Hand-over note after the visit to the textile printer

The customer prints cloth by hand on long tables, one colour after another. Each colour has to dry before the next, and the cloth must not be moved in between. They need an infrared dryer that travels on rails along a printing table, supplied together with that table. We expect to sell 200 sets a year.

**The table**
- The first section is 6 m long. Further sections will be added later.
- The printing surface is flat, washable and 600 mm above the floor, to match their other tables.
- Their screen frames register against round stops, 25 mm in diameter, in two rows 1,365 mm apart. The stops must shift along the table, and the dryer must pass with them in place.
- The surface must carry a squeegee pressed down with 200 N anywhere.
- Table and dryer together stay within 1,650 mm of width, because of the aisles, and within 400 kg.

**The dryer**
- Cloth is up to 900 mm wide. At least 3 m of the first section must get the full heat.
- The cloth's edges may get at most a quarter less heat than its middle.
- Nothing may come closer than 35 mm to the wet print. The heaters' height must adjust by at least 40 mm.
- Speed is adjustable from 2 to 6.5 m/min. The dryer reverses by itself at the ends and can halt at marked prints.
- The supply is 380 V three-phase from a 32 A five-pole outlet. The connected load is 14.65 kW.
- If it meets an obstacle, it may push with no more than 250 N. It must stay on its rails when someone leans on its side with 200 N.
- Printers work on both sides, and either must be able to stop it. If it stands still, the heat must go off within 7 s.
- Heating elements must be changeable with the dryer on its rails.

The hall is indoors, with a level floor.

## Design

**What the wet print decides**

The load of 14.65 kW goes almost wholly into heat: twelve lamps of 1.2 kW make 14.4 kW, and motor, fans and controls take the rest. Four lamps on each phase draw 4 × 1,200 / 220 = 22 A, within the 32 A outlet.

The 35 mm over the print governs the running gear, since anything joining the two sides of the carriage crosses the cloth. The 400 kg governs the table top.

| Choice | Alternative | Why the alternative loses |
|---|---|---|
| Lamps across the table | Lamps along the travel | Twelve over 900 mm stand 75 mm apart, so a dead lamp leaves a stripe of about that width short of heat. Across, it costs a twelfth of the heat everywhere. |
| 125 mm driven wheels on one cross shaft | 75 mm wheels | The 40 mm shaft coupling would pass 37.5 − 20 = 17.5 mm above the print. |
| 10 mm glass on crossbars | 19 mm glass on fewer bars | Glass grows from 155 to 295 kg, and the set from 350 to about 490 kg. |
| Conductor bar along the far table beam | Trailing cable | An 18 mm cable would lie in the aisle or on the cloth, and lengthen with every section. |
| Motor on the frame | Motor on the hood | Raising the hood by 45 mm would upset a chain with 133 mm centres. |
| Open bay at the table's end | Lamps changed from above | Fans, control box and reflectors would have to come off first. |

**A rail that does four jobs**

One aluminium section carries the wheels on a ledge level with the glass, guides the carriage, holds the register stops in a T-slot and edges the glass. The wheels run inside the rail heads, so they pass the stops.

Four steel track rollers run along the heads' inner faces with 1 mm of play a side. A 200 N push at the carriage's left end loads one roller with 200 × 950 / 757 = 250 N. It bears below the head's slope, 67 mm under the lug's middle. This makes 17 N m, or 130 MPa at the lug's slot, against a yield of 235 MPa.

The glass is bonded to rubber strips on tubes of 30 × 30 × 2. The busiest tube carries 200 N of glass and 200 N of squeegee, about 54 MPa.

**Driving without crabbing, and with a limited push**

Both large wheels are keyed to a 20 mm shaft, so neither side can lag. A 90 W motor with a 1:75 gearhead drives it by a 1:1 chain: 1,400 / 75 × π × 125 mm = 7.3 m/min.

| Link in the drive | Value |
|---|---|
| Needed: 18 N rolling, 24 N starting, 8 N collector (estimates) | 50 N, or 3.1 N m |
| Motor: 0.61 N m × 75, before losses | 46 N m |
| Gearhead's limit | 20 N m |
| Torque limiter | slips at 12.5 N m, or 200 N at the tyres |
| 16 mm wheel journal at 12.5 N m | about 30 MPa in shear, on the 13 mm left beside its keyseat |

The limiter protects the gearhead and limits the push on whoever stands in the way. A weight over the hood's middle rests on the driven wheels with 390/945 of its force. For a 60 kg carriage that is about 240 N, which grips with 97 N at a friction of 0.4.

**Heat that can be raised and serviced**

Six fans blow into a 28 mm space under the hood's top. The air leaves through slots in the reflectors, between the lamps. The spacer holes in reflectors and lamp rails are 5.2 mm for M4 screws, so that hot aluminium can grow against the stainless hood.

The hood hangs on four M10 screws. Thirty turns of 1.5 mm give 45 mm, and the threads lock themselves. The screws float in 12 mm holes, so the hood can be raised corner by corner.

The last 970 mm of the table has no glass. Parked there, the dryer drops its lamp guards and lamps from below.

The lamps hang 21 mm above the guards' sheet. Openings of 200 × 45 mm would keep cloth off them, but let a hand through. The guards have slots 6 mm wide instead, behind which ISO 13857 asks for 10 mm against fingertips; the other 11 mm are room for the sheet to give. At 1.5 mm it is 3.4 times as stiff as 1 mm sheet. The slots run across the table, so the narrow webs between them leave no stripes on the cloth. The 4 mm bridges between the slots' ends, and the guards' 12 mm borders at the table's middle, run along the travel and may leave some.

**Power, leads and stopping**

The collector runs in an enclosed bar, open only underneath. A plate on the carriage tows it by a slot that leaves it free by 10 mm up and down. The 18 mm supply cable rises behind that plate to the control box. Lamp leads are glass-braided for 180 °C and enter the box through a steel conduit. Sensor and fan leads lie on the hood.

The contactor's coil is in series with a stop button on each side, two 120 °C cut-outs and a timer. Each half turn of an undriven wheel, 118 mm, restarts the timer for 5.6 s. At 2 m/min a pulse comes every 3.5 s, so the heat stays on in steady travel. A reversal between pulses can stretch the gap to 2 × 118 mm, or 7.1 s, and below about 2.5 m/min that cuts heat and motor. The wheel needs four magnets instead of two.

**Pieces for 200 sets a year**

Sawing, laser cutting, folding and turning need no tools of their own. Only the rail, at 2.4 km a year, and the tyres earn a die or mould.

| Pieces | Material | Process and what it asks |
|---|---|---|
| Table and carriage tubes | S235 | sawn square, drilled, welded |
| Rails | 6063-T6 | extruded with 3 to 4 mm walls, drilled |
| Hood, stiffeners, lamp guards | 430, 1 mm; the guards 1.5 mm | laser-cut, folded; reliefs at the corners |
| Reflectors | 1050-H14, 0.8 mm | laser-cut, folded with film on |
| Lamp rails | 6063-T6 | sawn angle |
| Brackets, lugs, plates | S235, 2 to 12 mm | laser-cut, some folded |
| Deck, control box, lid | DC01, 1.2 to 1.5 mm | laser-cut, folded, coated |
| Cross shaft | C45 | two halves, turned, milled and ground |
| Wheels | 6061-T6 hubs, TPU tyres | turned; tyres moulded on over a keying groove |

Gear motor, limiter, chain, bearings, fans, lamps, switchgear, conductor bar and glass are bought.

**Order of assembly**

1. Weld the table, then fit feet, rails, end stops and glass. Slide the collector into its bar before capping it.
2. Weld the carriage frame. Lift the shaft into its slotted plates from below, then add bearings, wheels, motor and chain.
3. Build the hood with lamps, fans and control box, and hang it on its screws.
4. Set the carriage on the rails; a slope on each rail head leads the rollers in. Bolt the tow plate over the collector's pin last.

**Check against the brief**

| Target | Verdict |
|---|---|
| Further sections | Met: the left end bearer takes the next section in place of the end stops |
| Surface at 600 mm, stops 1,365 mm apart | Met; the lowest thing over the stops' screws, the wheel sensor's lead, passes 11 mm above them |
| Flat, washable | Glass is washable; its weight may bend the crossbars by 1 mm, so flatness is to be measured and a limit asked of the printer |
| Squeegee, 200 N | Met for strength: tubes 54 of 235 MPa; glass, as a 200 mm strip over the widest gap of 785 mm, about 13 of 120 MPa. A crossbar may sag 1.7 mm if its welds give no stiffness |
| Width 1,650 mm | Met: 1,500 mm |
| Mass 400 kg | Met by estimate: 350 kg |
| 3 m with full heat | Met: 4,840 travel − 280 at the limit flags − 726 of lamps = 3,834 mm |
| Edges within a quarter | To be tested; estimated a fifth less at 500 mm from the middle |
| 35 mm over the print | Met: 40 mm, at the skirt of the drive deck; chain pan and bearing plates, at 25 mm, stay 53 mm or more outside centred cloth |
| Height range 40 mm | Met: 45 mm |
| 2 to 6.5 m/min | Top speed met, 7.3; the low end to be tested |
| Reversing, halting | Reversing missed below 2.5 m/min until the wheel has four magnets; the rest to be tested: sensors are fitted, the software is still to be written |
| Supply and 14.65 kW | Met: 22 A of lamps and 2 A of controls on the busiest phase, of 32 A |
| Push of 250 N | Not yet shown: 200 N at the limiter's setting, but its scatter and the carriage's first impact are to be measured |
| Side push of 200 N | To be tested: the steel holds, but the rail's grip on its screws is unproved |
| Stop from both sides; heat off in 7 s | Stops met; timer set to 5.6 s, to be tested |
| Lamps changed on the rails | Met; the last 140 mm to the buffers are pushed by hand, with the driven wheels dragging |

Of these weak spots I accept only the missing brake so far, and those that can injure a hand must change:
- A slow halt may keep its heat for only 2 s, if the last wheel pulse came 3.5 s earlier. The motor is cut too, so a longer halt ends only at the start button. The printer must be asked whether that will do.
- The lamp guards' webs cover 28% of the slotted field, which shades the print somewhat, and grow hot themselves. Both are to be measured, and so are the stripes under bridges and borders, and how far a finger can push the sheet up or the webs apart. About 26 N bends one 2 mm web aside by 0.5 mm, and behind a slot wider than 6 mm ISO 13857 asks for 20 mm, which leaves the sheet only 1 mm to give. The same force upward would bend even unslotted sheet by about 2 mm, so the guards need ribs or narrower slots.
- The driven wheels pass 9 mm beside the stops. All four wheels and the track rollers next to them need guards that move a hand clear before tyre, roller or stop catches it. This need is missed: a fixed plate ahead of a driven wheel would pass the stops just as closely, and shear a finger there itself. An edge that yields, or halts the drive in time, has to be worked out and tested past the stops.
- There is no brake; gearhead friction holds the dryer on a level table.
- The small tyres' inner edges may reach 90 to 110 °C, and the press-in fasteners' hold in the 430 sheet is unproved. Both go to the first article, but TPU commonly lasts only to about 80 °C, so the tyres first need a heat shield or another material.

The model that follows has none of these changes yet, wheel guards included; release waits for them.

design.py (build123d, millimetres) builds the pieces and their assembly, and ends with product, the parts list, where each made piece names the folder of its shop programs. Its other words: bodies: what moves as one, the first standing still; joins: how the copies of a body hold; joints: a tree, each at 0 in the pose drawn; stops: copies that meet at the end of a range; couples: gears, screws, belts and cables; cables: drawn only; order: each copy with the way it comes from, and how far; show: about six seconds of the product at work; yearly: how many are made in a year; spec: the ratings, loads, sizes and flows of such a product; drives: what moves each axis; tools: tool points with their payload. Part 1 of 4:

FILE: design.py
"""Rail-riding infrared dryer on one section of its screen printing table.

X runs along the table, Y across it, Z up. The origin lies on the floor under the middle of the hood.
"""
import math

from build123d import *


RIGHT, LEFT, FAR, NEAR, UP, DOWN = (1, 0, 0), (-1, 0, 0), (0, 1, 0), (0, -1, 0), (0, 0, 1), (0, 0, -1)
SIDES = (-1, 1)
CLEAR = {3: 3.4, 4: 4.5, 5: 5.5, 6: 6.6, 8: 9, 10: 11}  # ISO 273 clearance holes
PITCH = {3: 0.5, 4: 0.7, 5: 0.8, 6: 1, 8: 1.25, 10: 1.5, 12: 1.75}


def row(count, pitch, middle=0):
    """Evenly spaced places about a middle."""
    return [middle + (k - (count - 1) / 2) * pitch for k in range(count)]


def corners(a, b):
    return [(i * a, j * b) for i in SIDES for j in SIDES]


# ---------------------------------------------------------------- table
TABLE_L, TABLE_X = 6000, -1065  # one section; further ones bolt to its left end bearer in place of the end stops
TABLE_ENDS = row(2, TABLE_L, TABLE_X)
GLASS_Z, GLASS_T, GLASS_W = 600, 10, 1236
BED_Z = GLASS_Z - GLASS_T
BAY_L = 970  # the right end has no glass: the dryer parks there, and its lamps are changed from below
BAY_X = TABLE_ENDS[1] - BAY_L
LONG_PANE, SHORT_PANE, PANE_GAP = 2450, 1100, 2
END_PANE = TABLE_L - BAY_L - LONG_PANE - SHORT_PANE
WALL, TUBE_R = 2, 3  # all square and oblong tubes
BEAM, BEARER, LEG, TIE = 35, 30, 30, 25
RAIL_Y, RAIL_H, RAIL_WALL, LEDGE_W, LEDGE_T = 682.5, 32, 3, 45, 4
RAIL_TOP = BED_Z + RAIL_H
RAIL_LEAD_W, RAIL_LEAD_H = 4, 8  # leads the guide rollers in when the carriage is set down
SLOT_MOUTH, SLOT_W, SLOT_DEPTH = 8.4, 16, 12  # T-slot for M8 slot nuts
RAIL_SCREWS = row(7, 960)
RAIL_ACCESS_D, TAPPING_PILOT = 8.3, 3.3
RAIL_HOLE = 6  # sets the rail to gauge on its 4.2 screws, and lets it grow 0.7 toward the outer ones
BEARER_L = 2 * RAIL_Y - BEAM
BEDDING_T, BEDDING_W = 3, 24
BEARER_Z = BED_Z - BEDDING_T - BEARER / 2
BEARERS = row(9, 550, TABLE_X)[:-1] + [BAY_X - BEARER / 2]
END_BEARERS = row(2, TABLE_L - BEARER, TABLE_X)
BEDDINGS = END_BEARERS[:1] + BEARERS
UNDER_BEARER_X, UNDER_BEARER_Z, UNDER_BEARER_L = 13, BED_Z - BEAM - BEARER / 2, 1390
LEG_XS = row(5, 1300, TABLE_X)
LEGS = [(x, s * RAIL_Y) for x in LEG_XS for s in SIDES]
LEG_Z, FOOT_PLATE_T = 66, 12
LEG_L = BED_Z - BEAM - LEG_Z
TIE_Z, TIE_L = 190, 2 * RAIL_Y - LEG
LONG_TIE_D, LONG_TIE_WALL, LONG_TIE_L = 16, 1.5, 5230
LONG_TIE_Y, LONG_TIE_Z = (TIE_L - LONG_TIE_D) / 2, TIE_Z + (TIE + LONG_TIE_D) / 2
STOP_D, STOP_H, SLOT_NUT_T = 25, 19, 8
REGISTER_STOPS = [(x, -RAIL_Y) for x in (-620, -440, 195, 715)] + [(x, RAIL_Y) for x in (-2470, -2365, -1970, 570)]
END_STOP_W, END_STOP_H, END_STOP_T, END_STOP_Y = 60, 170, 8, 590  # in line with the bearing plates
END_STOP_BOLTS, SLEEVE_D, SLEEVE_HOLE = row(2, 34), 12, 12.2  # a sleeve round each bolt keeps it from crushing the tube
END_BOLTS = [s * END_STOP_Y + y for s in SIDES for y in END_STOP_BOLTS]
BUFFER_Z, BUFFER_L = 705, 25
FLAG_L, FLAG_H, FLAG_T, FLAG_SCREWS = 160, 28, 2, row(2, 110)  # the frame passes 30 above, more than the finger gap of ISO 13854
BAR_W, BAR_H, BAR_WALL, BAR_SLOT, BAR_Y, BAR_TOP = 32, 64, 2.5, 10, 719, 548  # enclosed conductor bar, open only below
BAR_RIB_W, BAR_RIB_H, BAR_POLES, COPPER_W, COPPER_T = 16, 8, (-14, -30), 8, 1.5
BAR_HANGERS, BAR_HANGER_T, BAR_HANGER_PLAY, BAR_HANGER_SCREWS = row(7, 940), 2, 0.3, row(2, 24)
BAR_SCREWS = [x + u for x in BAR_HANGERS for u in BAR_HANGER_SCREWS]
FEED_L, FEED_W, FEED_Z = 110, 76, BAR_TOP - BAR_H / 2  # its feed box
FEED_X = TABLE_ENDS[1] + FEED_L / 2
TABLE_EARTH = (LEG_XS[-1] + LEG / 2, RAIL_Y, FEED_Z)

# ---------------------------------------------------------------- carriage frame
FRAME_L, FRAME_W, FRAME_TOP = 970, 1370, 730
TUBE_W, TUBE_H = 30, 50
FRAME_Z, FRAME_LOW = FRAME_TOP - TUBE_H / 2, FRAME_TOP - TUBE_H
CROSS_X, SIDE_Y = (FRAME_L - TUBE_W) / 2, (FRAME_W - TUBE_W) / 2
SIDE_L, INNER_Y = FRAME_L - 2 * TUBE_W, FRAME_W / 2 - TUBE_W
DECK_W, DECK_T, DECK_TOP, DECK_SKIRT, DECK_LAP = 140, 1.5, 752, 112, 50
PLATE_T, PLATE_Y, PLATE_H, PLATE_SLOT = 4, 595, 127, 24  # bearing plates; PLATE_Y is the outer face
DECK_L = 2 * (PLATE_Y - PLATE_T)
JACK_Y, JACK_L, JACK_HOLE, LIFT = 490, 140, 12, 45  # the screws float, so that the hood can grow and be raised corner by corner
JACKS = corners(CROSS_X, JACK_Y)
BRACKET_T = 3
SENSOR_Y, SENSOR_TIP, SENSOR_L, SENSOR_HOLE = -697, 689, 76, 12.5
STRIP_W, STRIP_L, STRIP_SCREWS, RIVET_NUT_D, RIVET_NUT_L = 25, 120, (-650, -605), 7, 12
SHELF_L, SHELF_W, SHELF_X, SHELF_Z, SHELF_SLOT = 170, 35, 65, 722, 130
SENSORS = [(-CROSS_X, FRAME_TOP), (CROSS_X, FRAME_TOP), (122, SHELF_Z)]  # x, underside of its bracket
ARM_W, ARM_T, ARM_Y, ARM_SCREWS = 70, 5, 761, row(2, 40)
HANGER_W, HANGER_Z, HANGER_LOW, HANGER_LAP = 144, 685, 380, 20  # HANGER_Z is its bolts' height
TROLLEY_X, TROLLEY_L, TOW_D, TOW_Z, TOW_RISE, TOW_SWAY = 55, 160, 10, 462, 10, 6  # the collector floats so far each way on its tow pin
TROLLEY_BOX_L, TROLLEY_GLAND_L, TROLLEY_GLAND_Y, TROLLEY_GLAND_Z = 56, 20, 741, 400
MAINS_D, MAINS_X, MAINS_CLAMPS, CLAMP_BAND = 18, -52, (585, 625), 1.5  # the supply cable rises behind the hanger
MAINS_Y = ARM_Y - CLAMP_BAND - MAINS_D / 2
FRAME_EARTH_X = -55

# ---------------------------------------------------------------- travel drive
WHEEL_D, WHEEL_W, WHEEL_Y, TYRE_T = 125, 32, 645, 6
RIB_W, RIB_H = 3, 1.5  # keys each tyre into its rim
WHEEL_BOSS_D, WHEEL_BOSS_L, WHEEL_DISH_D, WHEEL_DISH = 40, 7, 90, 8
AXLE_X, AXLE_Z = -(FRAME_L + DECK_W) / 2, GLASS_Z + WHEEL_D / 2
SHAFT_D, SHAFT_FIT, SHAFT_L, SHAFT_TAP, SHAFT_DRILL = 20, 0.04, 652, 20, 25  # ground f8; two halves, since the whole is longer than the mill
COUPLING_D, COUPLING_L = 40, 60
KEY_W, KEY_L, KEY_SEAT, KEY_TOP = 6, 22, 3.5, 12.8  # DIN 6885 for a 20 mm shaft
JOURNAL_D, SHOULDER_Y = 16, WHEEL_Y - WHEEL_W / 2 - WHEEL_BOSS_L  # the wheel bolt clamps the hub to this shoulder, clear of the bearing
WHEEL_KEY_W, WHEEL_KEY_SEAT, WHEEL_KEY_TOP, WHEEL_KEY_Y = 5, 3, 10.3, 637  # DIN 6885 for a 16 mm shaft
FLANGE_BOLTS, FLANGE_HOLE, FLANGE_L, FLANGE_D, FLANGE_T = row(2, 71), 10, 90, 55, 8  # KFL004 flange bearing
FLANGE_BOSS_D, FLANGE_H = 50, 15
FLANGE_GAP, FLANGE_W, FLANGE_SCREW = 1, 22, 18.5  # its inner ring's faces and set screw, from the plate
TEETH, CHAIN_PITCH, CHAIN_RUN, ROLLER_D, TOOTH_W, SPROCKET_L = 18, 9.525, 14, 6.35, 5.3, 25  # ISO 606 06B-1
LIMITER_SLEEVE, LIMITER_L = 30, 42
SPROCKET_R = CHAIN_PITCH / 2 / math.sin(math.pi / TEETH)
CENTRES = CHAIN_RUN * CHAIN_PITCH
MOTOR, MOTOR_Y, MOTOR_OFFSET, MOTOR_SHAFT_D, MOTOR_SHAFT_L = 90, 510, 18, 15, 38  # 90 mm gearhead; MOTOR_Y is its face
GEARHEAD_L, MOTOR_L, COWL_L = 55, 120, 48
MOTOR_BOLTS = corners(104 / 2 / math.sqrt(2), 104 / 2 / math.sqrt(2))  # four M6 on a 104 circle
OUTPUT_Z = AXLE_Z + CENTRES
MOTOR_Z = OUTPUT_Z + MOTOR_OFFSET
SPROCKET_Y = MOTOR_Y + MOTOR_SHAFT_L - SPROCKET_L
CHAIN_Y = SPROCKET_Y + SPROCKET_L - TOOTH_W / 2
KEYSEATS = (16, SPROCKET_Y + SPROCKET_L / 2)  # coupling, sprocket
KEYS = (-KEYSEATS[0], *KEYSEATS)
MOUNT_W, MOUNT_H, MOUNT_FOOT, TENSION = 136, 108, 60, 6
MOUNT_SCREWS = [(x, y - 34) for x, y in corners(53, 14)]  # from the gearhead's face
BOX_T = 1.2  # chain case and control box
CASE_W, CASE_L, CASE_H, CASE_LAP, CASE_SCREWS, CASE_SCREW_DROP = DECK_W + 2 * BOX_T, 96, 110, 16, row(2, 40), 9.5
CASE_Y = MOTOR_Y + CASE_L / 2
PAN_L, PAN_W, PAN_H, PAN_Y, PAN_Z, PAN_SLOT = 148, 74, 54, 540, 625, 26  # chain pan
PAN_X = AXLE_X - DECK_W / 2 + DECK_T + PAN_L / 2
IDLER_D, IDLER_W, IDLER_X, IDLER_LIP, IDLER_LIP_D = 75, 28, 390, 2.5, 31
IDLER_Z, IDLER_Y = GLASS_Z + IDLER_D / 2, INNER_Y - PLATE_T - 1  # IDLER_Y is the wheel's outer face
IDLER_BEARING, GUIDE_BEARING = (15, 35, 11), (17, 47, 12)  # 6202, and track roller LR203, all steel since the lamps shine on it
MAGNET_D, MAGNET_H, MAGNET_R, MAGNET_PLAY, WHEEL_SENSOR_D, WHEEL_SENSOR_L = 6, 3, 24.5, 0.1, 8, 25  # one pulse each 118 of travel
MAGNETS = [(0, s * MAGNET_R) for s in SIDES]
LEAD_D, LEAD_X, LEAD_Y = 3, 442, -640  # a clamp in the frame's corner holds the wheel sensor's lead above the register stops
SEAT_FIT, AXLE_FIT, HOUSING_FIT = 0.01, 0.01, 0.02  # k5 on the posts, g6 on the stub axles, N7 in the hubs: one tight ring a bearing
AXLE_COLLAR_D, AXLE_COLLAR, AXLE_TAP, AXLE_DRILL = 19, 3.5, 15, 20
CLIP_GROOVE, CLIP_END, AXLE_GROOVE_D, POST_GROOVE_D = 1.1, 3.5, 14.3, 16.2  # DIN 471
BORE_GROOVE, BORE_GROOVE_D = 1.6, 37  # DIN 472
GUIDE_D, GUIDE_PLAY, GUIDE_SETTING = GUIDE_BEARING[1], 1, 4  # each roller is set to its rail, so far in or out
LUG_W, LUG_YS, LUG_T = 40, (-19, 40), 5  # from the post's axis
POST_D, POST_Z, POST_TAP, POST_DRILL = 22, 619, 18, 23  # POST_Z is the shoulder
POST_L = FRAME_LOW - LUG_T - POST_Z
POSTS = [(x, s * (RAIL_Y - BEAM / 2 - GUIDE_PLAY - GUIDE_D / 2)) for x in (-432, 325) for s in SIDES]
EDGE = 0.5  # lead-in chamfers
TRAVEL = (TABLE_ENDS[0] + BUFFER_L + FRAME_L / 2 + DECK_W, TABLE_ENDS[1] - BUFFER_L - FRAME_L / 2)
FLAGS = [end + s * (CROSS_X - 60) for end, s in zip(TRAVEL, SIDES)]

# ---------------------------------------------------------------- hood
HOOD_L, HOOD_W, HOOD_H, HOOD_T, HOOD_TOP = 860, 1230, 80, 1, 745
EAR_W, EAR_L, EAR_H = 70, 51, 56
KNEE_W, KNEE_L, KNEE_H = 84, 60, 45
FAN, FAN_H, FAN_OPENING, FAN_HOLES, GUARD_WIRE = 120, 38, 115, corners(52.5, 52.5), 1.6  # 120 mm fan, holes on 105
FAN_X, FAN_PITCH = 245, 410
FANS = [(s * FAN_X, y) for s in SIDES for y in row(3, FAN_PITCH)]
# The box overhangs four fan corners. Short screws there hold only the guard, so those two fans slide out from under it.
GUARD_TIES = [(x + u, y + v) for x, y in FANS for u, v in FAN_HOLES if y < 0 and x * u < 0]
FAN_SCREWS = [(x + u, y + v) for x, y in FANS for u, v in FAN_HOLES if (x + u, y + v) not in GUARD_TIES]
STIFFENER_L, HAT_W, HAT_H, HAT_BRIM = 840, 24, 12, 10
# Each lamp spans the table, so every strip of cloth passes under all twelve, and only the cold caps lie under the rails
LAMP_L, LAMP_D, CAP_D, CAP_L, LAMP_Z, LAMP_PITCH = 1200, 14, 16, 18, 695, 66
LAMPS = row(12, LAMP_PITCH)
LAMP_RAIL_Y = (LAMP_L - CAP_L) / 2
LAMP_RAIL_L, LAMP_RAIL_W, LAMP_RAIL_H, LAMP_RAIL_T = 770, 20, 10, 2
CLIPS = [(x, s * LAMP_RAIL_Y) for s in SIDES for x in LAMPS]
PLENUM, SPACER_XS, SPACER_YS = 28, row(3, 330), (58, LAMP_RAIL_Y)
INNER_SPACERS, OUTER_SPACERS = ([(x, s * y) for s in SIDES for x in SPACER_XS] for y in SPACER_YS)
SPACERS = INNER_SPACERS + OUTER_SPACERS
REFLECTOR_Z, REFLECTOR_T, REFLECTOR_L, REFLECTOR_YS, REFLECTOR_LIP = HOOD_TOP - HOOD_T - PLENUM, 0.8, 800, (1, 603), 18
GROWTH_HOLE = 5.2  # for M4 screws in aluminium that grows 0.6 against the hood
LAMP_RAIL_Z = REFLECTOR_Z - REFLECTOR_T
CLIP_Z, CLIP_T = LAMP_RAIL_Z - LAMP_RAIL_T, 0.5
CONNECTOR_Y, CUT_OUT_Y = 200, 95
CONNECTORS = [(x, SIDES[k % 2] * CONNECTOR_Y) for k, x in enumerate(LAMPS)]
GRID_W, GRID_Y, GRID_FLANGE, GRID_SCREWS, GRID_SCREW_Z, GRID_PLAY = 608, 306, 18, row(2, 420), 10, 3  # lamp guards
GRID_T, GRID_SLOT_L, GRID_SLOT_W = 1.5, 94, 6  # ISO 13857 asks for 10 behind such a slot; the lamps are 21 away
STATION, STATION_Y, STATION_SCREWS, STATION_BUTTONS = (170, 72, 33), 455, corners(76, 27)[::3], row(3, 40)
CLINCH = {3: (4.2, 6.3, 1.5), 4: (5.4, 7.9, 2), 6: (8.7, 11, 4)}  # hole, body, height
BOARD_POST_D, SPACER_FLATS = 4.2, 7

# ---------------------------------------------------------------- control box; places are from its middle
LID_L, LID_W, LID_H, BOX_H, BOX_Y = 400, 260, 17, 130, -405
BOX_L, BOX_W = LID_L - 5, LID_W - 5
BOX_LEG_D, BOX_LEG_H, BOX_LEG_TAP, BOX_LEG_DRILL, BOX_LEGS = 12, 50, 14, 18, corners(175, 105)
BOX_Z = HOOD_TOP + BOX_LEG_H
LID_TOP = BOX_Z + BOX_H
STIFFENERS = [s * (BOX_Y + v) for s in (1, -1) for _, v in BOX_LEGS[:2]]
BUTTONS, BUTTON_V, BUTTON_HOLE = row(5, 54), -72, 22.5  # IEC 60947-5-1, 22 mm
HOUSING, HOUSING_V, ROCKERS, ROCKER_HOLE = (240, 54, 24), 55, row(10, 23), (12.9, 19.2)
HINGES, HINGE_V, HINGE_Z = row(2, 260), LID_W / 2 + 4, LID_TOP - 20
HINGE_T, HINGE_HOLES, LEAF_HOLE_Z, FLAP_HOLE_Z = 2, row(2, 24), -17, 11
HINGE_STUDS = [u + x for u in HINGES for x in HINGE_HOLES]
LOCK_Z, LOCK_D, LOCK_L, CAM_T, CAM_SQUARE = 892, 16, 20, 2, 6
KEEPER_W, KEEPER_T, KEEPER_FLANGE, KEEPER_TOE, KEEPER_V, KEEPER_RISE = 16, 2, 14, 13, -101, 15  # its toe lies straight above the lock's axis
KEEPER_H = LID_TOP - LOCK_Z - KEEPER_RISE
HOOK_RADII, HOOK_ANGLES = (17.4, 25), (50, 130, 175)  # tip, throat and back, from upright when unlocked
GLAND_Z, MAINS_GLAND_X, BACK_GLANDS = 845, -130, (-168, -92)
FLOOR_GLANDS, FLOOR_GLAND_V, FLOOR_GLAND_H = (-148, -120, 92, 120, 148, 64), -108, 22
CONDUIT_D, CONDUIT_WALL, CONDUIT_L, CONDUIT_Z = 32, 1.5, 68, HOOD_TOP - 1
# The lid's loom lies loose from a clamp on the left wall, round the back corner, to one on the lid:
# 385 of it between clamps that are 355 apart with the lid open, when it clears the back wall's edge by 9
LOOM_D, LOOM_BEND, BOX_CLAMP, LID_CLAMP, LOOM_CLAMP_Z, CLAMP_STUD = 20, 60, (-180, -10), (135, 85), LID_TOP - 17, 21
PANEL_L, PANEL_VS, PANEL_T, PANEL_POST_H = 366, (-97, 110), 2, 12  # mounting plate
PANEL_GAP = BOX_T + PANEL_POST_H
PANEL_POSTS = [(x, v) for x in row(2, 350) for v in (-12, 93)]
PANEL_TOP = BOX_Z + PANEL_GAP + PANEL_T
DIN_L, DIN_X, DIN_V, DIN_H, DIN_END = 270, 47, 62, 7.5, 20  # EN 60715, 35 x 7.5, with a screw so far from each end
TERMINAL_RAIL_L, TERMINAL_X, TERMINAL_V, WAYS = 94, -136, 31, 12  # 65 in front of the glands, where the cores fan out
DIN_SCREWS = [(x, v) for length, u, v in ((DIN_L, DIN_X, DIN_V), (TERMINAL_RAIL_L, TERMINAL_X, TERMINAL_V)) for x in row(2, length - 2 * DIN_END, u)]
RAIL_CLAMPS = [(x, DIN_V) for x in row(2, 258, DIN_X)] + [(x, TERMINAL_V) for x in row(2, 85, TERMINAL_X)]
SUPPLY_X, CONTROLLER_X, RELAY_XS, FUSE_X, CONTACTOR_X, BREAKER_X = 155, 114, row(3, 17, 66), 31, -1, -51
MODULES = {"supply": (35, 84, 58), "controller": (45, 76, 72), "relay": (16, 76, 60), "fuse": (18, 78, 60), "contactor": (45, 78, 74),
           "breaker": (54, 80, 68), "terminals": (6.5 * WAYS, 44, 42), "clamp": (6, 44, 34)}  # wide, long, high
SINK_L, SINK_W, SINK_H, SINK_BASE, SINK_FINS, FIN_T, SINK_AT = 164, 60, 32, 6, row(9, 6.8), 1.6, (100, -60)
SINK_SCREWS = [(s * 76, s * 3.4) for s in SIDES]
BOX_FAN, BOX_FAN_H, BOX_FAN_OPENING, BOX_FAN_HOLES = 60, 10, 57, corners(25, 25)  # 60 mm fan, holes on 50
BOX_FAN_SCREWS = [(SINK_AT[0] + u, SINK_AT[1] + v) for u, v in BOX_FAN_HOLES]
SSRS, SSR_HOLES = row(3, 47), row(2, 47.6)
BOARD_L, BOARD_W, BOARD_T, BOARD_AT, BOARD_GAP, BOARD_HOLES = 110, 64, 1.6, (-120, -58), 8, corners(51, 28)
BOARD_Z = PANEL_TOP - PANEL_T + BOARD_GAP
CAPACITOR_AT, CAPACITOR_LUG = (-30, -52), 27
BARRIER_X, FUSE_BLOCK_X, BARRIER_V, BARRIER_SCREWS, LAMP_WAYS = -90, 90, -8, row(2, 122), row(len(LAMPS), 9)
BLOCK_SCREWS = [(x + u, BARRIER_V) for x in (BARRIER_X, FUSE_BLOCK_X) for u in BARRIER_SCREWS]
BOX_EARTH, LID_EARTH, HOOD_EARTH = (36, -108), (176, 20), (-45, BOX_Y)


# ================================================================ features used inside a BuildPart
def block(x0, x1, y0, y1, z0, z1, mode=Mode.ADD):
    with Locations(((x0 + x1) / 2, (y0 + y1) / 2, (z0 + z1) / 2)):
        Box(abs(x1 - x0), abs(y1 - y0), abs(z1 - z0), mode=mode)


def disc(d, z0, z1, places=((0, 0),), plane=Plane.XY, mode=Mode.ADD):
    with BuildSketch(plane.offset(z0)) as sketch:
        with Locations(*places):
            Circle(d / 2)
    extrude(sketch.sketch, z1 - z0, dir=plane.z_dir, mode=mode)


def holes(d, z0, z1, places=((0, 0),), plane=Plane.XY):
    disc(d, z0, z1, places, plane, Mode.SUBTRACT)


def pad(length, width, radius, z0, z1, places=((0, 0),), plane=Plane.XY, mode=Mode.ADD):
    with BuildSketch(plane.offset(z0)) as sketch:
        with Locations(*places):
            RectangleRounded(length, width, radius)
    extrude(sketch.sketch, z1 - z0, dir=plane.z_dir, mode=mode)


def slots(length, width, angle, z0, z1, places, plane=Plane.XY):
    with BuildSketch(plane.offset(z0)) as sketch:
        with Locations(*places):
            SlotOverall(length, width, rotation=angle)
    extrude(sketch.sketch, z1 - z0, dir=plane.z_dir, mode=Mode.SUBTRACT)


def hexagon(flats, z0, z1, mode=Mode.ADD):
    with BuildSketch(Plane.XY.offset(z0)) as sketch:
        RegularPolygon(flats / 2, 6, major_radius=False)
    extrude(sketch.sketch, z1 - z0, dir=UP, mode=mode)


def turned(profile):
    """A (radius, z) profile revolved about Z."""
    with BuildSketch(Plane.XZ) as sketch:
        Polygon(*profile, align=None)
    revolve(sketch.sketch, Axis.Z)


def tube(width, height, length, plane):
    """Oblong tube, centred on the plane of its section."""
    with BuildSketch(plane) as sketch:
        RectangleRounded(width, height, TUBE_R)
        RectangleRounded(width - 2 * WALL, height - 2 * WALL, TUBE_R - WALL, mode=Mode.SUBTRACT)
    extrude(sketch.sketch, length / 2, both=True)


def folded(line, t, plane, start, end):
    """Sheet folded along a line of corners, with the metal on the line's left and an inner radius of one thickness."""
    points = [Vector(p) for p in line]
    ways = [(b - a).normalized() for a, b in zip(points, points[1:])]
    lefts = [Vector(-w.Y, w.X) for w in (ways[0], *ways, ways[-1])]
    backs = [p + (a + b) * (t / (1 + a.dot(b))) for p, a, b in zip(points, lefts, lefts[1:])]
    with BuildSketch(plane.offset(start)) as sketch:
        Polygon(*points, *reversed(backs), align=None)
        for front, back, before, after in zip(points[1:], backs[1:], ways, ways[1:]):
            outer, inner = (front, back) if before.cross(after).Z > 0 else (back, front)
            fillet(sketch.vertices().sort_by_distance(inner)[0], t)
            fillet(sketch.vertices().sort_by_distance(outer)[0], 2 * t)
    extrude(sketch.sketch, end - start, dir=plane.z_dir)


def tray(length, width, t, heights, way=1):
    """A folded tray with its floor's outside on z = 0. Heights: the right, far, left and near wall (0: none); way -1 hangs them down."""
    halves = (length / 2, width / 2) * 2
    flats = [half - 2 * t * bool(high) for half, high in zip(halves, heights)]
    block(-flats[2], flats[0], -flats[3], flats[1], 0, way * t)
    for k, (half, high) in enumerate(zip(halves, heights)):
        if not high:
            continue
        plane, beside = Plane.XZ.rotated((0, 0, 90 * k)), ((k + 1) % 4, k - 1)
        bend = [flats[j] - t * bool(heights[j]) for j in beside]  # corner reliefs
        wall = [halves[j] - (0 if k % 2 or not heights[j] else t + 0.3) for j in beside]  # closed corners
        folded([(half - 4 * t, 0), (half, 0), (half, way * high)][::way], t, plane, -bend[0], bend[1])
        with Locations(Rot(0, 0, 90 * k)):
            block(half - t, half, -wall[1], wall[0], way * 3 * t, way * high)


# ================================================================ table
def rail_section():
    """Outline and void of the rail: a hollow head with a T-slot and a sloping inner edge, and a ribbed ledge level with the glass."""
    head, w, under, tip = BEAM / 2, RAIL_WALL, GLASS_T - LEDGE_T, BEAM / 2 + LEDGE_W
    rib, lip, floor = RAIL_Y - WHEEL_Y, RAIL_H - w, RAIL_H - SLOT_DEPTH
    slot = [(SLOT_MOUTH / 2, RAIL_H), (SLOT_MOUTH / 2, lip), (SLOT_W / 2, lip), (SLOT_W / 2, floor)]
    outline = [(-head, 0), (head, 0), (head, under), (rib - w / 2, under), (rib - w / 2, 0), (rib + w / 2, 0), (rib + w / 2, under),
               (tip - w, under), (tip - w, 0), (tip, 0), (tip, GLASS_T), (head, GLASS_T), (head, RAIL_H - RAIL_LEAD_H), (head - RAIL_LEAD_W, RAIL_H),
               *slot, *[(-y, z) for y, z in reversed(slot)], (-head, RAIL_H)]
    inner, outer = ([(head - w, w), (head - w, top), (SLOT_W / 2 + w, top), (SLOT_W / 2 + w, floor - w)] for top in (RAIL_H - RAIL_LEAD_H, lip))
    return outline, inner + [(-y, z) for y, z in reversed(outer)]


def make_rail():
    outline, void = rail_section()
    with BuildPart() as rail:
        with BuildSketch(Plane.YZ):
            Polygon(*outline, align=None)
            Polygon(*void, align=None, mode=Mode.SUBTRACT)
        extrude(amount=TABLE_L / 2, both=True)
        holes(RAIL_ACCESS_D, GLASS_T, RAIL_H, [(x, 0) for x in RAIL_SCREWS])
        holes(RAIL_HOLE, 0, RAIL_WALL, [(x, 0) for x in RAIL_SCREWS])
    return rail.part


def make_table_beam():
    with BuildPart() as beam:
        tube(BEAM, BEAM, TABLE_L, Plane.YZ)
        holes(TAPPING_PILOT, 0, BEAM, [(x, 0) for x in RAIL_SCREWS])
    return beam.part


def make_feed_beam():
    """The far table beam, which also carries the conductor bar."""
    with BuildPart() as beam:
        add(make_table_beam())
        holes(TAPPING_PILOT, -BEAM, 0, [(x, 0) for x in BAR_SCREWS], Plane.XZ)
    return beam.part


def make_bearer():
    with BuildPart() as bearer:
        tube(BEARER, BEARER, BEARER_L, Plane.XZ)
    return bearer.part


def make_end_bearer():
    """Its +X face takes the end stops, or the end bearer of the next section."""
    with BuildPart() as bearer:
        add(make_bearer())
        holes(CLEAR[8], -BEARER, BEARER, [(y, 0) for y in END_BOLTS], Plane.YZ)
        holes(SLEEVE_HOLE, -BEARER, 0, [(y, 0) for y in END_BOLTS], Plane.YZ)
    return bearer.part


def make_under_bearer():
    with BuildPart() as bearer:
        tube(BEARER, BEARER, UNDER_BEARER_L, Plane.XZ)
    return bearer.part


def make_leg():
    with BuildPart() as leg:
        tube(LEG, LEG, LEG_L, Plane.XY)
    return leg.part


def make_cross_tie():
    with BuildPart() as tie:
        tube(TIE, TIE, TIE_L, Plane.XZ)
    return tie.part


def make_long_tie():
    with BuildPart() as tie:
        with BuildSketch(Plane.YZ):
            Circle(LONG_TIE_D / 2)
            Circle(LONG_TIE_D / 2 - LONG_TIE_WALL, mode=Mode.SUBTRACT)
        extrude(amount=LONG_TIE_L / 2, both=True)
    return tie.part


def make_foot_plate():
    with BuildPart() as plate:
        pad(LEG, LEG, TUBE_R, 0, FOOT_PLATE_T)
        holes(12, 0, FOOT_PLATE_T)
    return plate.part


def make_bedding_strip():
    with BuildPart() as strip:
        block(-BEDDING_W / 2, BEDDING_W / 2, 5 - BEARER_L / 2, BEARER_L / 2 - 5, 0, BEDDING_T)
    return strip.part


def make_register_stop():
    with BuildPart() as stop:
        disc(STOP_D, 0, STOP_H)
        chamfer(stop.edges().filter_by(GeomType.CIRCLE), 2 * EDGE)
        holes(CLEAR[8], 0, STOP_H)
    return stop.part


def make_end_stop():
    """Its origin lies on the middle of the end bearer's face."""
    with BuildPart() as stop:
        pad(END_STOP_W, END_STOP_H, 6, 0, END_STOP_T, [(0, (END_STOP_H - BEARER) / 2)])
        holes(8, 0, END_STOP_T, [(0, BUFFER_Z - BEARER_Z)])
        holes(CLEAR[8], 0, END_STOP_T, [(y, 0) for y in END_STOP_BOLTS])
    return stop.part


def make_sensor_flag():
    with BuildPart() as flag:
        folded([(-8, FLAG_H), (-24, FLAG_H), (-24, 0), (14, 0)], FLAG_T, Plane.YZ, -FLAG_L / 2, FLAG_L / 2)
        holes(CLEAR[8], 0, FLAG_T, [(x, 0) for x in FLAG_SCREWS])
    return flag.part


def make_pane(length):
    with BuildPart() as pane:
        pad(length - PANE_GAP, GLASS_W, 2, 0, GLASS_T)
    return pane.part


def make_levelling_foot():
    with BuildPart() as foot:
        turned([(0, 0), (30, 0), (30, 5), (12, 16), (6, 16), (6, 90), (0, 90)])
        hexagon(17, 16, 24)
    return foot.part


def make_slot_nut():
    with BuildPart() as nut:
        pad(20, SLOT_W - 0.6, 1, -SLOT_NUT_T, 0)
        holes(8, -SLOT_NUT_T, 0)
    return nut.part


def make_buffer():
    with BuildPart() as buffer:
        turned([(0, -10), (4, -10), (4, 0), (15, 0), (15, BUFFER_L - 3), (12, BUFFER_L), (0, BUFFER_L)])
    return buffer.part


def make_conductor_bar():
    """A duct with two copper strips on each wall and the earth under its roof, which is z = 0. It hangs by a T-rib."""
    inside, rib = BAR_W / 2 - BAR_WALL, BAR_RIB_H / 2
    feed, earth = [(FEED_X - TABLE_X, (FEED_W - BAR_W) / 2)], [(FEED_X - TABLE_X, FEED_Z - BAR_TOP)]
    with BuildPart() as bar:
        with BuildSketch(Plane.YZ):
            Polygon((0, -BAR_WALL), (inside, -BAR_WALL), (inside, BAR_WALL - BAR_H), (BAR_SLOT / 2, BAR_WALL - BAR_H), (BAR_SLOT / 2, -BAR_H),
                    (BAR_W / 2, -BAR_H), (BAR_W / 2, 0), (BAR_RIB_W / 4, 0), (BAR_RIB_W / 4, rib), (BAR_RIB_W / 2, rib), (BAR_RIB_W / 2, BAR_RIB_H),
                    (0, BAR_RIB_H), align=None)
            with Locations(*[(inside, z) for z in BAR_POLES]):
                Rectangle(2 * COPPER_T, COPPER_W)
            with Locations((0, -BAR_WALL)):
                Rectangle(COPPER_W, 2 * COPPER_T)
            mirror(about=Plane.YZ)
        extrude(amount=TABLE_L / 2, both=True)
        holes(TAPPING_PILOT, 0, BAR_RIB_H)
        pad(FEED_L, FEED_W, 1, -BAR_H - 10, 10, feed)
        disc(63, -BAR_H - 56, -BAR_H - 10, feed)  # IEC 60309 inlet, 32 A, five poles
        disc(14, BAR_W / 2, BAR_W / 2 + 2, earth, Plane.XZ)  # grommet of the table's earth wire
        holes(4, 0, BAR_W / 2 + 2, earth, Plane.XZ)
    return bar.part


def make_bar_cap():
    """Pushed over the bar's left end once the collector is in; a joint takes its place in a longer table."""
    with BuildPart() as cap:
        block(-3, 20, -BAR_W / 2 - 2, BAR_W / 2 + 2, -BAR_H - 2, BAR_RIB_H + 2)
        block(0, 20, 0.02 - BAR_W / 2, BAR_W / 2 - 0.02, 0.02 - BAR_H, BAR_RIB_H - 0.02, Mode.SUBTRACT)
    return cap.part


def make_bar_hanger():
    """The bar's rib slides in its claws. Only the middle one is screwed to the rib, so the bar grows freely toward both ends."""
    t, play, back, screws = BAR_HANGER_T, BAR_HANGER_PLAY, RAIL_Y + BEAM / 2 - BAR_Y, BED_Z - BEAM / 2 - BAR_TOP
    claw, neck, roof = BAR_RIB_W / 2 + play, BAR_RIB_W / 4 + play, BAR_RIB_H + play
    with BuildPart() as hanger:
        with BuildSketch(Plane.YZ):
            jaw = [(claw + t, roof), (claw + t, BAR_RIB_H / 2 - t), (neck, BAR_RIB_H / 2 - t), (neck, BAR_RIB_H / 2), (claw, BAR_RIB_H / 2), (claw, roof)]
            Polygon((back, roof), *[(-y, z) for y, z in jaw], *jaw[:0:-1], (claw + t, roof + t), (back + t, roof + t), (back + t, screws + 10),
                    (back, screws + 10), align=None)
        extrude(amount=20, both=True)
        holes(CLEAR[4], -back - t, -back, [(x, screws) for x in BAR_HANGER_SCREWS], Plane.XZ)
        holes(CLEAR[4], roof, roof + t)
    return hanger.part


# ================================================================ carriage frame
def make_side_beam():
    with BuildPart() as beam:
        tube(TUBE_W, TUBE_H, SIDE_L, Plane.YZ)
    return beam.part


def make_cross_member():
    with BuildPart() as member:
        tube(TUBE_W, TUBE_H, FRAME_W, Plane.XZ)
        holes(JACK_HOLE, -TUBE_H, TUBE_H, [(0, s * JACK_Y) for s in SIDES])
        holes(RIVET_NUT_D, 0, TUBE_H, [(0, y) for y in STRIP_SCREWS])
    return member.part


def make_drive_deck():
    """Covers the cross shaft and carries the motor; its top is z = 0."""
    half = DECK_W / 2
    with BuildPart() as deck:
        folded([(half, -DECK_LAP), (half, 0), (-half, 0), (-half, -DECK_SKIRT)], DECK_T, Plane.XZ, -DECK_L / 2, DECK_L / 2)
        pad(78, 22, 4, -DECK_T, 0, [(0, CHAIN_Y)], mode=Mode.SUBTRACT)
        holes(CLINCH[6][0], -DECK_T, 0, [(x, MOTOR_Y + y) for x, y in MOUNT_SCREWS])
        holes(TAPPING_PILOT, -DECK_W, DECK_W, [(CASE_Y + y, -CASE_SCREW_DROP) for y in CASE_SCREWS], Plane.YZ)
        holes(CLEAR[4], -DECK_W, 0, [(PAN_Y + y, AXLE_Z - DECK_TOP) for y in CASE_SCREWS], Plane.YZ)
    return deck.part


def make_bearing_plate():
    """Closes the deck and hooks under the cross member; the shaft, at its origin, enters from below."""
    half, top, hook = DECK_W / 2, DECK_TOP - AXLE_Z, FRAME_LOW - AXLE_Z
    with BuildPart() as plate:
        with BuildSketch() as outline:
            Polygon((-half, top - PLATE_H), (half - 10, top - PLATE_H), (half + 26, hook - 10), (half + 26, hook), (half, hook),
                    (half, top), (-half, top), align=None)
            fillet(outline.vertices().group_by(Axis.Y)[-1] + outline.vertices().group_by(Axis.Y)[0], 2 * DECK_T)
        extrude(amount=PLATE_T)
        slots(60 + PLATE_SLOT, PLATE_SLOT, 90, 0, PLATE_T, [(0, -30)])
        holes(CLEAR[8], 0, PLATE_T, [(x, 0) for x in FLANGE_BOLTS])
    return plate.part


def make_idler_bracket():
    knee = FRAME_LOW - IDLER_Z
    with BuildPart() as bracket:
        with BuildSketch() as outline:
            Polygon((-12, -13), (12, -13), (28, knee), (28, knee + 35), (-28, knee + 35), (-28, knee), align=None)
            fillet(outline.vertices(), 6)
            Circle(CLEAR[8] / 2, mode=Mode.SUBTRACT)
        extrude(amount=PLATE_T)
        holes(WHEEL_SENSOR_D, 0, PLATE_T, [(0, MAGNET_R)])  # M8 x 1
    return bracket.part


def seat_profile(d, groove_d, start, length):
    """A bearing seat with its circlip groove and lead-in, from the shoulder to the axis."""
    r, groove, end = d / 2, start + length, start + length + CLIP_END
    return [(r, start), (r, groove), (groove_d / 2, groove), (groove_d / 2, groove + CLIP_GROOVE), (r, groove + CLIP_GROOVE),
            (r, end - EDGE), (r - EDGE, end), (0, end)]


def make_guide_lug():
    """Welded under the side beam; the slot sets the post, at its origin, to the rail."""
    with BuildPart() as lug:
        pad(LUG_W, LUG_YS[1] - LUG_YS[0], 4, 0, LUG_T, [(0, sum(LUG_YS) / 2)])
        slots(CLEAR[8] + 2 * GUIDE_SETTING, CLEAR[8], 90, 0, LUG_T, [(0, 0)])
    return lug.part


def make_guide_post():
    bore, _, width = GUIDE_BEARING
    with BuildPart() as post:
        turned([(0, -POST_L), (POST_D / 2, -POST_L), (POST_D / 2, 0), *seat_profile(bore + SEAT_FIT, POST_GROOVE_D, 0, width)])
        holes(8, -POST_L, POST_TAP - POST_L)
        holes(6.8, -POST_L, POST_DRILL - POST_L)
    return post.part


def make_stub_axle():
    bore, _, width = IDLER_BEARING
    with BuildPart() as axle:
        turned([(0, 0), (AXLE_COLLAR_D / 2, 0), (AXLE_COLLAR_D / 2, AXLE_COLLAR), *seat_profile(bore - AXLE_FIT, AXLE_GROOVE_D, AXLE_COLLAR, 2 * width)])
        holes(8, 0, AXLE_TAP)
        holes(6.8, 0, AXLE_DRILL)
    return axle.part


def tyre_rib(d, width, mode):
    with BuildSketch(Plane.XY.offset(width / 2)) as sketch:
        Circle(d / 2 - TYRE_T)
        Circle(d / 2 - TYRE_T - RIB_H, mode=Mode.SUBTRACT)
    extrude(sketch.sketch, RIB_W / 2, both=True, mode=mode)


def make_idler_hub():
    """Left bright as turned, so that it throws the lamps' heat back."""
    rim, seat = IDLER_D / 2 - TYRE_T, (IDLER_BEARING[1] - HOUSING_FIT) / 2
    groove = IDLER_LIP + 2 * IDLER_BEARING[2]
    with BuildPart() as hub:
        turned([(IDLER_LIP_D / 2, 0), (rim, 0), (rim, IDLER_W), (seat + EDGE, IDLER_W), (seat, IDLER_W - EDGE), (seat, IDLER_LIP),
                (IDLER_LIP_D / 2, IDLER_LIP)])
        holes(BORE_GROOVE_D, groove, groove + BORE_GROOVE)
        holes(MAGNET_D + MAGNET_PLAY, 0, MAGNET_H + MAGNET_PLAY, MAGNETS)
        tyre_rib(IDLER_D, IDLER_W, Mode.SUBTRACT)
    return hub.part


def make_drive_hub():
    floor = WHEEL_W - WHEEL_DISH
    with BuildPart() as hub:
        disc(WHEEL_D - 2 * TYRE_T, 0, WHEEL_W)
        disc(WHEEL_BOSS_D, -WHEEL_BOSS_L, 0)
        holes(WHEEL_DISH_D, floor, WHEEL_W)
        holes(JOURNAL_D, -WHEEL_BOSS_L, floor)
        chamfer(hub.edges().filter_by(GeomType.CIRCLE).group_by(Axis.Z)[0], EDGE)
        block(0, WHEEL_KEY_TOP, -WHEEL_KEY_W / 2, WHEEL_KEY_W / 2, -WHEEL_BOSS_L, floor, Mode.SUBTRACT)
        tyre_rib(WHEEL_D, WHEEL_W, Mode.SUBTRACT)
    return hub.part


def make_tyre(d, width):
    with BuildPart() as tyre:
        disc(d, 0, width)
        fillet(tyre.edges().filter_by(GeomType.CIRCLE), 3)
        holes(d - 2 * TYRE_T, 0, width)
        tyre_rib(d, width, Mode.ADD)
    return tyre.part


def make_drive_tyre():
    return make_tyre(WHEEL_D, WHEEL_W)


def make_idler_tyre():
    return make_tyre(IDLER_D, IDLER_W)


def make_half_shaft():
    """Its inner end is z = 0, and its keyseats face +X."""
    with BuildPart() as shaft:
        disc(SHAFT_D - SHAFT_FIT, 0, SHOULDER_Y)
        disc(JOURNAL_D - SHAFT_FIT, SHOULDER_Y, SHAFT_L)
        rims = shaft.edges().filter_by(GeomType.CIRCLE).sort_by(Axis.Z)
        chamfer([rims[0], rims[-1]], EDGE)
        slots(KEY_L, KEY_W, 90, SHAFT_D / 2 - KEY_SEAT, SHAFT_D, [(0, z) for z in KEYSEATS], Plane.YZ)
        slots(KEY_L, WHEEL_KEY_W, 90, JOURNAL_D / 2 - WHEEL_KEY_SEAT, SHAFT_D, [(0, WHEEL_KEY_Y)], Plane.YZ)
        holes(6, SHAFT_L - SHAFT_TAP, SHAFT_L)
        holes(5, SHAFT_L - SHAFT_DRILL, SHAFT_L)
    return shaft.part


def make_shaft_coupling():
    with BuildPart() as coupling:
        disc(COUPLING_D, -COUPLING_L / 2, COUPLING_L / 2)
        holes(SHAFT_D, -COUPLING_L / 2, COUPLING_L / 2)
        chamfer(coupling.edges().filter_by(GeomType.CIRCLE), EDGE)
        block(0, KEY_TOP, -KEY_W / 2, KEY_W / 2, -COUPLING_L / 2, COUPLING_L / 2, Mode.SUBTRACT)
        holes(5, 0, COUPLING_D, [(0, s * KEYSEATS[0]) for s in SIDES], Plane.YZ)
    return coupling.part


def make_motor_bracket():
    """Its origin lies on the deck under the gearhead's face; the upright slots tension the chain."""
    t = BRACKET_T
    with BuildPart() as bracket:
        folded([(-MOUNT_FOOT, 0), (t, 0), (t, MOUNT_H)], t, Plane.YZ, -MOUNT_W / 2, MOUNT_W / 2)
        holes(CLEAR[6], 0, t, MOUNT_SCREWS)
        slots(CLEAR[6] + TENSION, CLEAR[6], 90, -t, 0, [(x, MOTOR_Z - DECK_TOP + z) for x, z in MOTOR_BOLTS], Plane.XZ)
        slots(35 + TENSION, 35, 90, -t, 0, [(0, OUTPUT_Z - DECK_TOP)], Plane.XZ)
    return bracket.part


def make_chain_case():
    """Straddles the deck; the motor bracket closes its front."""
    with BuildPart() as case:
        tray(CASE_W, CASE_L, BOX_T, [CASE_H + CASE_LAP] * 3 + [0], -1)
        holes(CLEAR[4], -CASE_W, CASE_W, [(y, -CASE_H - CASE_SCREW_DROP) for y in CASE_SCREWS], Plane.YZ)
    return case.part


def make_chain_pan():
    """Keeps fingers from the lower sprocket and oil from the cloth; its right end lies under the cross member."""
    with BuildPart() as pan:
        tray(PAN_L, PAN_W, BOX_T, [PAN_H] * 4)
        slots(PAN_SLOT + 40, PAN_SLOT, 90, -PAN_W, PAN_W, [(AXLE_X - PAN_X, AXLE_Z - PAN_Z + 20)], Plane.XZ)
        holes(TAPPING_PILOT, -PAN_L, 0, [(y, AXLE_Z - PAN_Z) for y in CASE_SCREWS], Plane.YZ)
    return pan.part


def make_sensor_strip():
    """Its origin lies on the sensor's axis."""
    with BuildPart() as strip:
        pad(STRIP_W, STRIP_L, 3, 0, BRACKET_T, [(0, STRIP_L / 2 - 16)])
        holes(SENSOR_HOLE, 0, BRACKET_T)
        holes(CLEAR[5], 0, BRACKET_T, [(0, y - SENSOR_Y) for y in STRIP_SCREWS])
    return strip.part


def make_sensor_shelf():
    """Its sensor reads black tape on the rail's bright outer shoulder, one strip a print; the slot sets where the carriage halts."""
    with BuildPart() as shelf:
        pad(SHELF_L, SHELF_W, 2, 0, BRACKET_T, [(0, -SHELF_W / 2)])
        slots(SHELF_SLOT, SENSOR_HOLE, 0, 0, BRACKET_T, [(0, SENSOR_Y + FRAME_W / 2)])
    return shelf.part


def make_collector_arm():
    """Its origin lies on top of the far side beam."""
    reach, drop = ARM_Y - ARM_T - SIDE_Y, FRAME_TOP - HANGER_Z
    with BuildPart() as arm:
        folded([(-12, 0), (reach, 0), (reach, -drop - HANGER_LAP)], ARM_T, Plane.YZ, -ARM_W / 2, ARM_W / 2)
        holes(CLEAR[6], -reach - ARM_T, -reach, [(x, -drop) for x in ARM_SCREWS], Plane.XZ)
    return arm.part


def make_collector_hanger():
    """Its origin lies between its bolts. It tows the collector by an upright slot, and shields it and the supply cable from the aisle."""
    drop = HANGER_Z - HANGER_LOW
    with BuildPart() as hanger:
        pad(HANGER_W, drop + HANGER_LAP, 20, 0, BRACKET_T, [(0, (HANGER_LAP - drop) / 2)])
        holes(CLEAR[6], 0, BRACKET_T, [(x, 0) for x in ARM_SCREWS])
        holes(CLEAR[5], 0, BRACKET_T, [(MAINS_X + CLAMP_STUD, z - HANGER_Z) for z in MAINS_CLAMPS])
        slots(TOW_D + 2 * TOW_RISE, TOW_D + 0.4, 90, 0, BRACKET_T, [(TROLLEY_X, TOW_Z - HANGER_Z)])
    return hanger.part


def make_collector():
    """A trolley that runs on the lips inside the bar, whose origin it shares: a sprung brush on each live strip and two on the earth."""
    lips, brush, under = BAR_WALL - BAR_H, BAR_W / 2 - BAR_WALL - COPPER_T, -BAR_H - 4
    face, half, gland = ARM_Y - TOW_SWAY - BAR_Y, TROLLEY_BOX_L / 2, [(TROLLEY_GLAND_Y - BAR_Y, TROLLEY_GLAND_Z - BAR_TOP)]
    with BuildPart() as collector:
        pad(TROLLEY_L, 14, 3, lips + 5, -8)
        disc(20, -12, 12, [(x, lips + 10) for x in row(2, TROLLEY_L - 30)], Plane.XZ)
        pad(30, 6, 1, -brush, brush, [(0, z) for z in BAR_POLES], Plane.XZ)
        pad(30, 6, 1, -8, -BAR_WALL - COPPER_T, [(x, 0) for x in row(2, 80)])
        pad(TROLLEY_BOX_L, BAR_SLOT - 2, 2, under, lips + 5)  # neck
        with BuildSketch(Plane.YZ):  # terminal box
            Polygon((-4, under), (4, under - 12), (4, gland[0][1] - 16), (face, gland[0][1] - 16), (face, under), align=None)
        extrude(amount=half, both=True)
        disc(26, -half - TROLLEY_GLAND_L, -half, gland, Plane.YZ)
        holes(MAINS_D, -half - TROLLEY_GLAND_L, -half, gland, Plane.YZ)
        disc(TOW_D, -face - 2 * TOW_SWAY - BRACKET_T, -face, [(0, TOW_Z - BAR_TOP)], Plane.XZ)
    return collector.part


def make_tube_cap(width, height):
    with BuildPart() as cap:
        pad(width, height, TUBE_R, 0, 2)
        pad(width - 2 * WALL + 0.04, height - 2 * WALL + 0.04, 1.2, -12, 0)  # soft ribs, 1 mm oversize when free
        pad(width - 8, height - 8, 1, -12, 0, mode=Mode.SUBTRACT)
    return cap.part

def make_round_cap(d, wall, bore=0):
    """Plugs a round tube; with a bore it is an edge bush, which is bedded in heat-proof sealant."""
    plug = d / 2 - wall + (-0.1 if bore else 0.02)
    with BuildPart() as cap:
        turned([(bore / 2, -8), (plug, -8), (plug, 0), (d / 2, 0), (d / 2, 2), (bore / 2, 2)])
    return cap.part


def make_sensor():
    with BuildPart() as sensor:
        turned([(0, 0), (5.2, 0), (5.2, 6), (6, 6), (6, 58), (5.5, 58), (5.5, 68), (3.5, SENSOR_L), (0, SENSOR_L)])
    return sensor.part


def make_wheel_sensor():
    with BuildPart() as sensor:
        disc(WHEEL_SENSOR_D, 0, WHEEL_SENSOR_L - 3)
        disc(5, 0, WHEEL_SENSOR_L)
    return sensor.part


# ================================================================ bought drive parts
def make_flange_housing():
    bolt, body = FLANGE_BOLTS[1], FLANGE_D / 2
    lug = FLANGE_L / 2 - bolt
    slant = math.asin((body - lug) / bolt)
    flank = [(x + r * math.sin(slant), r * math.cos(slant)) for x, r in ((bolt, lug), (0, body))]
    upper = flank + [(-x, y) for x, y in reversed(flank)]
    with BuildPart() as housing:
        with BuildSketch():
            Circle(body)
            with Locations(*[(x, 0) for x in FLANGE_BOLTS]):
                Circle(lug)
            Polygon(*upper, *[(-x, -y) for x, y in upper], align=None)
        extrude(amount=FLANGE_T)
        disc(FLANGE_BOSS_D, FLANGE_T, FLANGE_H)
        holes(28.1, 0, FLANGE_H)
        holes(FLANGE_HOLE, 0, FLANGE_T, [(x, 0) for x in FLANGE_BOLTS])
    return housing.part


def make_flange_inner_ring():
    with BuildPart() as ring:
        disc(28, FLANGE_GAP, FLANGE_W)
        holes(SHAFT_D, 0, FLANGE_W)
        holes(5, 0, 14, [(0, FLANGE_SCREW)], Plane.YZ)
    return ring.part


def make_ring(bore, outside, width):
    """A washer, or one ring of a bearing."""
    with BuildPart() as ring:
        disc(outside, 0, width)
        holes(bore, 0, width)
    return ring.part


def bearing_rings(bore, outside, width):
    race = bore + 0.32 * (outside - bore)
    return make_ring(bore, race, width), make_ring(race + 0.1, outside, width)


def make_circlip(bore, outside, width):
    with BuildPart() as clip:
        add(make_ring(bore, outside, width))
        block(0, outside, -1.5, 1.5, 0, width, Mode.SUBTRACT)
    return clip.part


def make_key(width):
    with BuildPart() as key:
        with BuildSketch():
            SlotOverall(KEY_L, width, rotation=90)
        extrude(amount=width)
    return key.part


def make_plate_wheel(bore):
    with BuildPart() as wheel:
        with BuildSketch(Plane.XY.offset(SPROCKET_L - TOOTH_W)):
            Circle(SPROCKET_R + 2.2)
            with PolarLocations(SPROCKET_R, TEETH, 90):
                Circle(ROLLER_D / 2 + 0.05, mode=Mode.SUBTRACT)
                Polygon((-1.2, -2.9), (3, -4.7), (3, 4.7), (-1.2, 2.9), align=None, mode=Mode.SUBTRACT)
            Circle(bore / 2, mode=Mode.SUBTRACT)
        extrude(amount=TOOTH_W)
    return wheel.part


def keyed_bore(bore, key, key_top, length):
    """Keyway and set screw lie along +X."""
    holes(bore, 0, length)
    block(0, key_top, -key / 2, key / 2, 0, length, Mode.SUBTRACT)
    holes(5, 0, 21, [(0, 10)], Plane.YZ)


def make_sprocket():
    with BuildPart() as sprocket:
        add(make_plate_wheel(SHAFT_D))
        disc(42, 0, SPROCKET_L)
        keyed_bore(SHAFT_D, KEY_W, KEY_TOP, SPROCKET_L)
    return sprocket.part


def make_torque_limiter():
    """Hub, two linings, disc spring and adjusting nut, which grip the motor sprocket between them; drawn as one"""
    near, far, sleeve = SPROCKET_L - TOOTH_W, SPROCKET_L, LIMITER_SLEEVE / 2
    with BuildPart() as limiter:
        turned([(0, 0), (21, 0), (21, near), (sleeve, near), (sleeve, far), (21, far), (21, far + 6), (sleeve, far + 8), (sleeve, LIMITER_L), (0, LIMITER_L)])
        hexagon(36, far + 8, LIMITER_L - 2)
        keyed_bore(MOTOR_SHAFT_D, 5, 9.8, LIMITER_L)
    return limiter.part


def make_chain():
    """Rollers between two bands of link plates; the lower sprocket is at the origin, the upper along +X."""
    turns = [math.radians(90 + k * 360 / TEETH) for k in range(TEETH // 2)]
    half = [(SPROCKET_R * math.cos(a), SPROCKET_R * math.sin(a)) for a in turns] + [(k * CHAIN_PITCH, -SPROCKET_R) for k in range(CHAIN_RUN)]
    pins = half + [(CENTRES - x, -y) for x, y in half]
    with BuildPart() as chain:
        with BuildSketch(Plane.XY.offset(2.9), Plane.XY.offset(-5.4)):
            with Locations((CENTRES / 2, 0)):
                SlotCenterToCenter(CENTRES, 2 * SPROCKET_R + 8.2)
                SlotCenterToCenter(CENTRES, 2 * SPROCKET_R - 8.2, mode=Mode.SUBTRACT)
        extrude(amount=2.5)
        disc(ROLLER_D, -2.9, 2.9, pins)
        disc(3.3, -6.5, 6.5, pins)
    return chain.part


def make_gearhead():
    """The gear motor's parts, except the output shaft, which is drawn about its own axis, share one origin, in the middle of the gearhead's face; +X is up."""
    with BuildPart() as head:
        pad(MOTOR, MOTOR, 7, -GEARHEAD_L, 0)
        disc(34, 0, 7, [(-MOTOR_OFFSET, 0)])
        holes(MOTOR_SHAFT_D + 0.06, -30, 7, [(-MOTOR_OFFSET, 0)])
        holes(6, -16, 0, MOTOR_BOLTS)
    return head.part


def make_motor():
    back = -GEARHEAD_L - MOTOR_L
    with BuildPart() as motor:
        pad(MOTOR, MOTOR, 7, -GEARHEAD_L - 10, -GEARHEAD_L)
        disc(MOTOR - 6, back, -GEARHEAD_L)
        with BuildSketch(Plane.XY.offset(back + 8)):
            with PolarLocations(MOTOR / 2 - 3, 20):
                Rectangle(6, 3)  # cooling ribs
        extrude(amount=MOTOR_L - 18)
        pad(34, 40, 4, 36, 53, [(0, -GEARHEAD_L - 62)], Plane.YZ)  # lead box
    return motor.part


def make_motor_cowl():
    front = -GEARHEAD_L - MOTOR_L
    with BuildPart() as cowl:
        pad(MOTOR - 4, MOTOR - 4, 14, front - COWL_L, front)
        fillet(cowl.edges().group_by(Axis.Z)[0], 4)
        holes(70, front - COWL_L, front - COWL_L + 2)  # sunk round grille
        holes(7, front - COWL_L, front - COWL_L + 3, corners(30, 30))
        for x in row(7, 9):
            slots(66 - abs(x), 5, 90, front - COWL_L, front - COWL_L + 6, [(x, 0)])
    return cowl.part


def make_output_shaft():
    with BuildPart() as shaft:
        disc(MOTOR_SHAFT_D, -30, MOTOR_SHAFT_L)
        chamfer(shaft.edges().sort_by(Axis.Z)[-1], EDGE)
        slots(KEY_L, 5, 90, 4.5, 8, [(0, MOTOR_SHAFT_L - SPROCKET_L / 2)], Plane.YZ)
    return shaft.part


# ================================================================ hood
def make_hood():
    """Its top is z = 0."""
    with BuildPart() as hood:
        tray(HOOD_L, HOOD_W, HOOD_T, [HOOD_H] * 4, -1)
        holes(FAN_OPENING, -HOOD_T, 0, FANS)
        holes(CLINCH[4][0], -HOOD_T, 0, FAN_SCREWS)
        holes(4, -HOOD_T, 0, SPACERS)
        holes(CLEAR[6], -HOOD_T, 0, [(x, BOX_Y + v) for x, v in BOX_LEGS])
        holes(CONDUIT_D + 1, -HOOD_T, 0, [(0, BOX_Y)])
        holes(CLINCH[4][0], -HOOD_T, 0, [(x, STATION_Y + y) for x, y in STATION_SCREWS])
        holes(5, -HOOD_T, 0, [HOOD_EARTH])
        holes(6, -HOOD_T, 0, [(0, s * CUT_OUT_Y) for s in SIDES])  # a pencil resets the cut-outs through these
        for d, side in ((4, -HOOD_L), (CLEAR[4], HOOD_L)):  # the lamp guards' pins and screws
            holes(d, min(side, 0), max(side, 0), [(s * GRID_Y + y, GRID_SCREW_Z - HOOD_H) for s in SIDES for y in GRID_SCREWS], Plane.YZ)
    return hood.part


def make_hood_ear():
    """Its origin lies on the hood's top edge."""
    with BuildPart() as ear:
        folded([(EAR_L, 0), (0, 0), (0, -EAR_H)], BRACKET_T, Plane.XZ, -EAR_W / 2, EAR_W / 2)
        fillet(ear.edges().filter_by(Axis.Z).group_by(Axis.X)[-1], 4)
        holes(CLEAR[10], -BRACKET_T, 0, [(CROSS_X - HOOD_L / 2, 0)])
    return ear.part


def make_ear_knee():
    """Spot-welded to the ear through the hood's wall, and under a stiffener's brims, so that the ear doesn't bend the sheet."""
    with BuildPart() as knee:
        folded([(KNEE_L, 0), (0, 0), (0, -KNEE_H)], BRACKET_T, Plane.XZ, -KNEE_W / 2, KNEE_W / 2)
    return knee.part


def make_stiffener():
    half = [(HAT_W / 2 + HAT_BRIM, HOOD_T - HAT_H), (HAT_W / 2, HOOD_T - HAT_H), (HAT_W / 2, 0)]
    with BuildPart() as hat:
        folded(half + [(-y, z) for y, z in reversed(half)], HOOD_T, Plane.YZ, -STIFFENER_L / 2, STIFFENER_L / 2)
        holes(CLEAR[6], -HOOD_T, 0, [(x, 0) for x, _ in BOX_LEGS[::2]])
    return hat.part
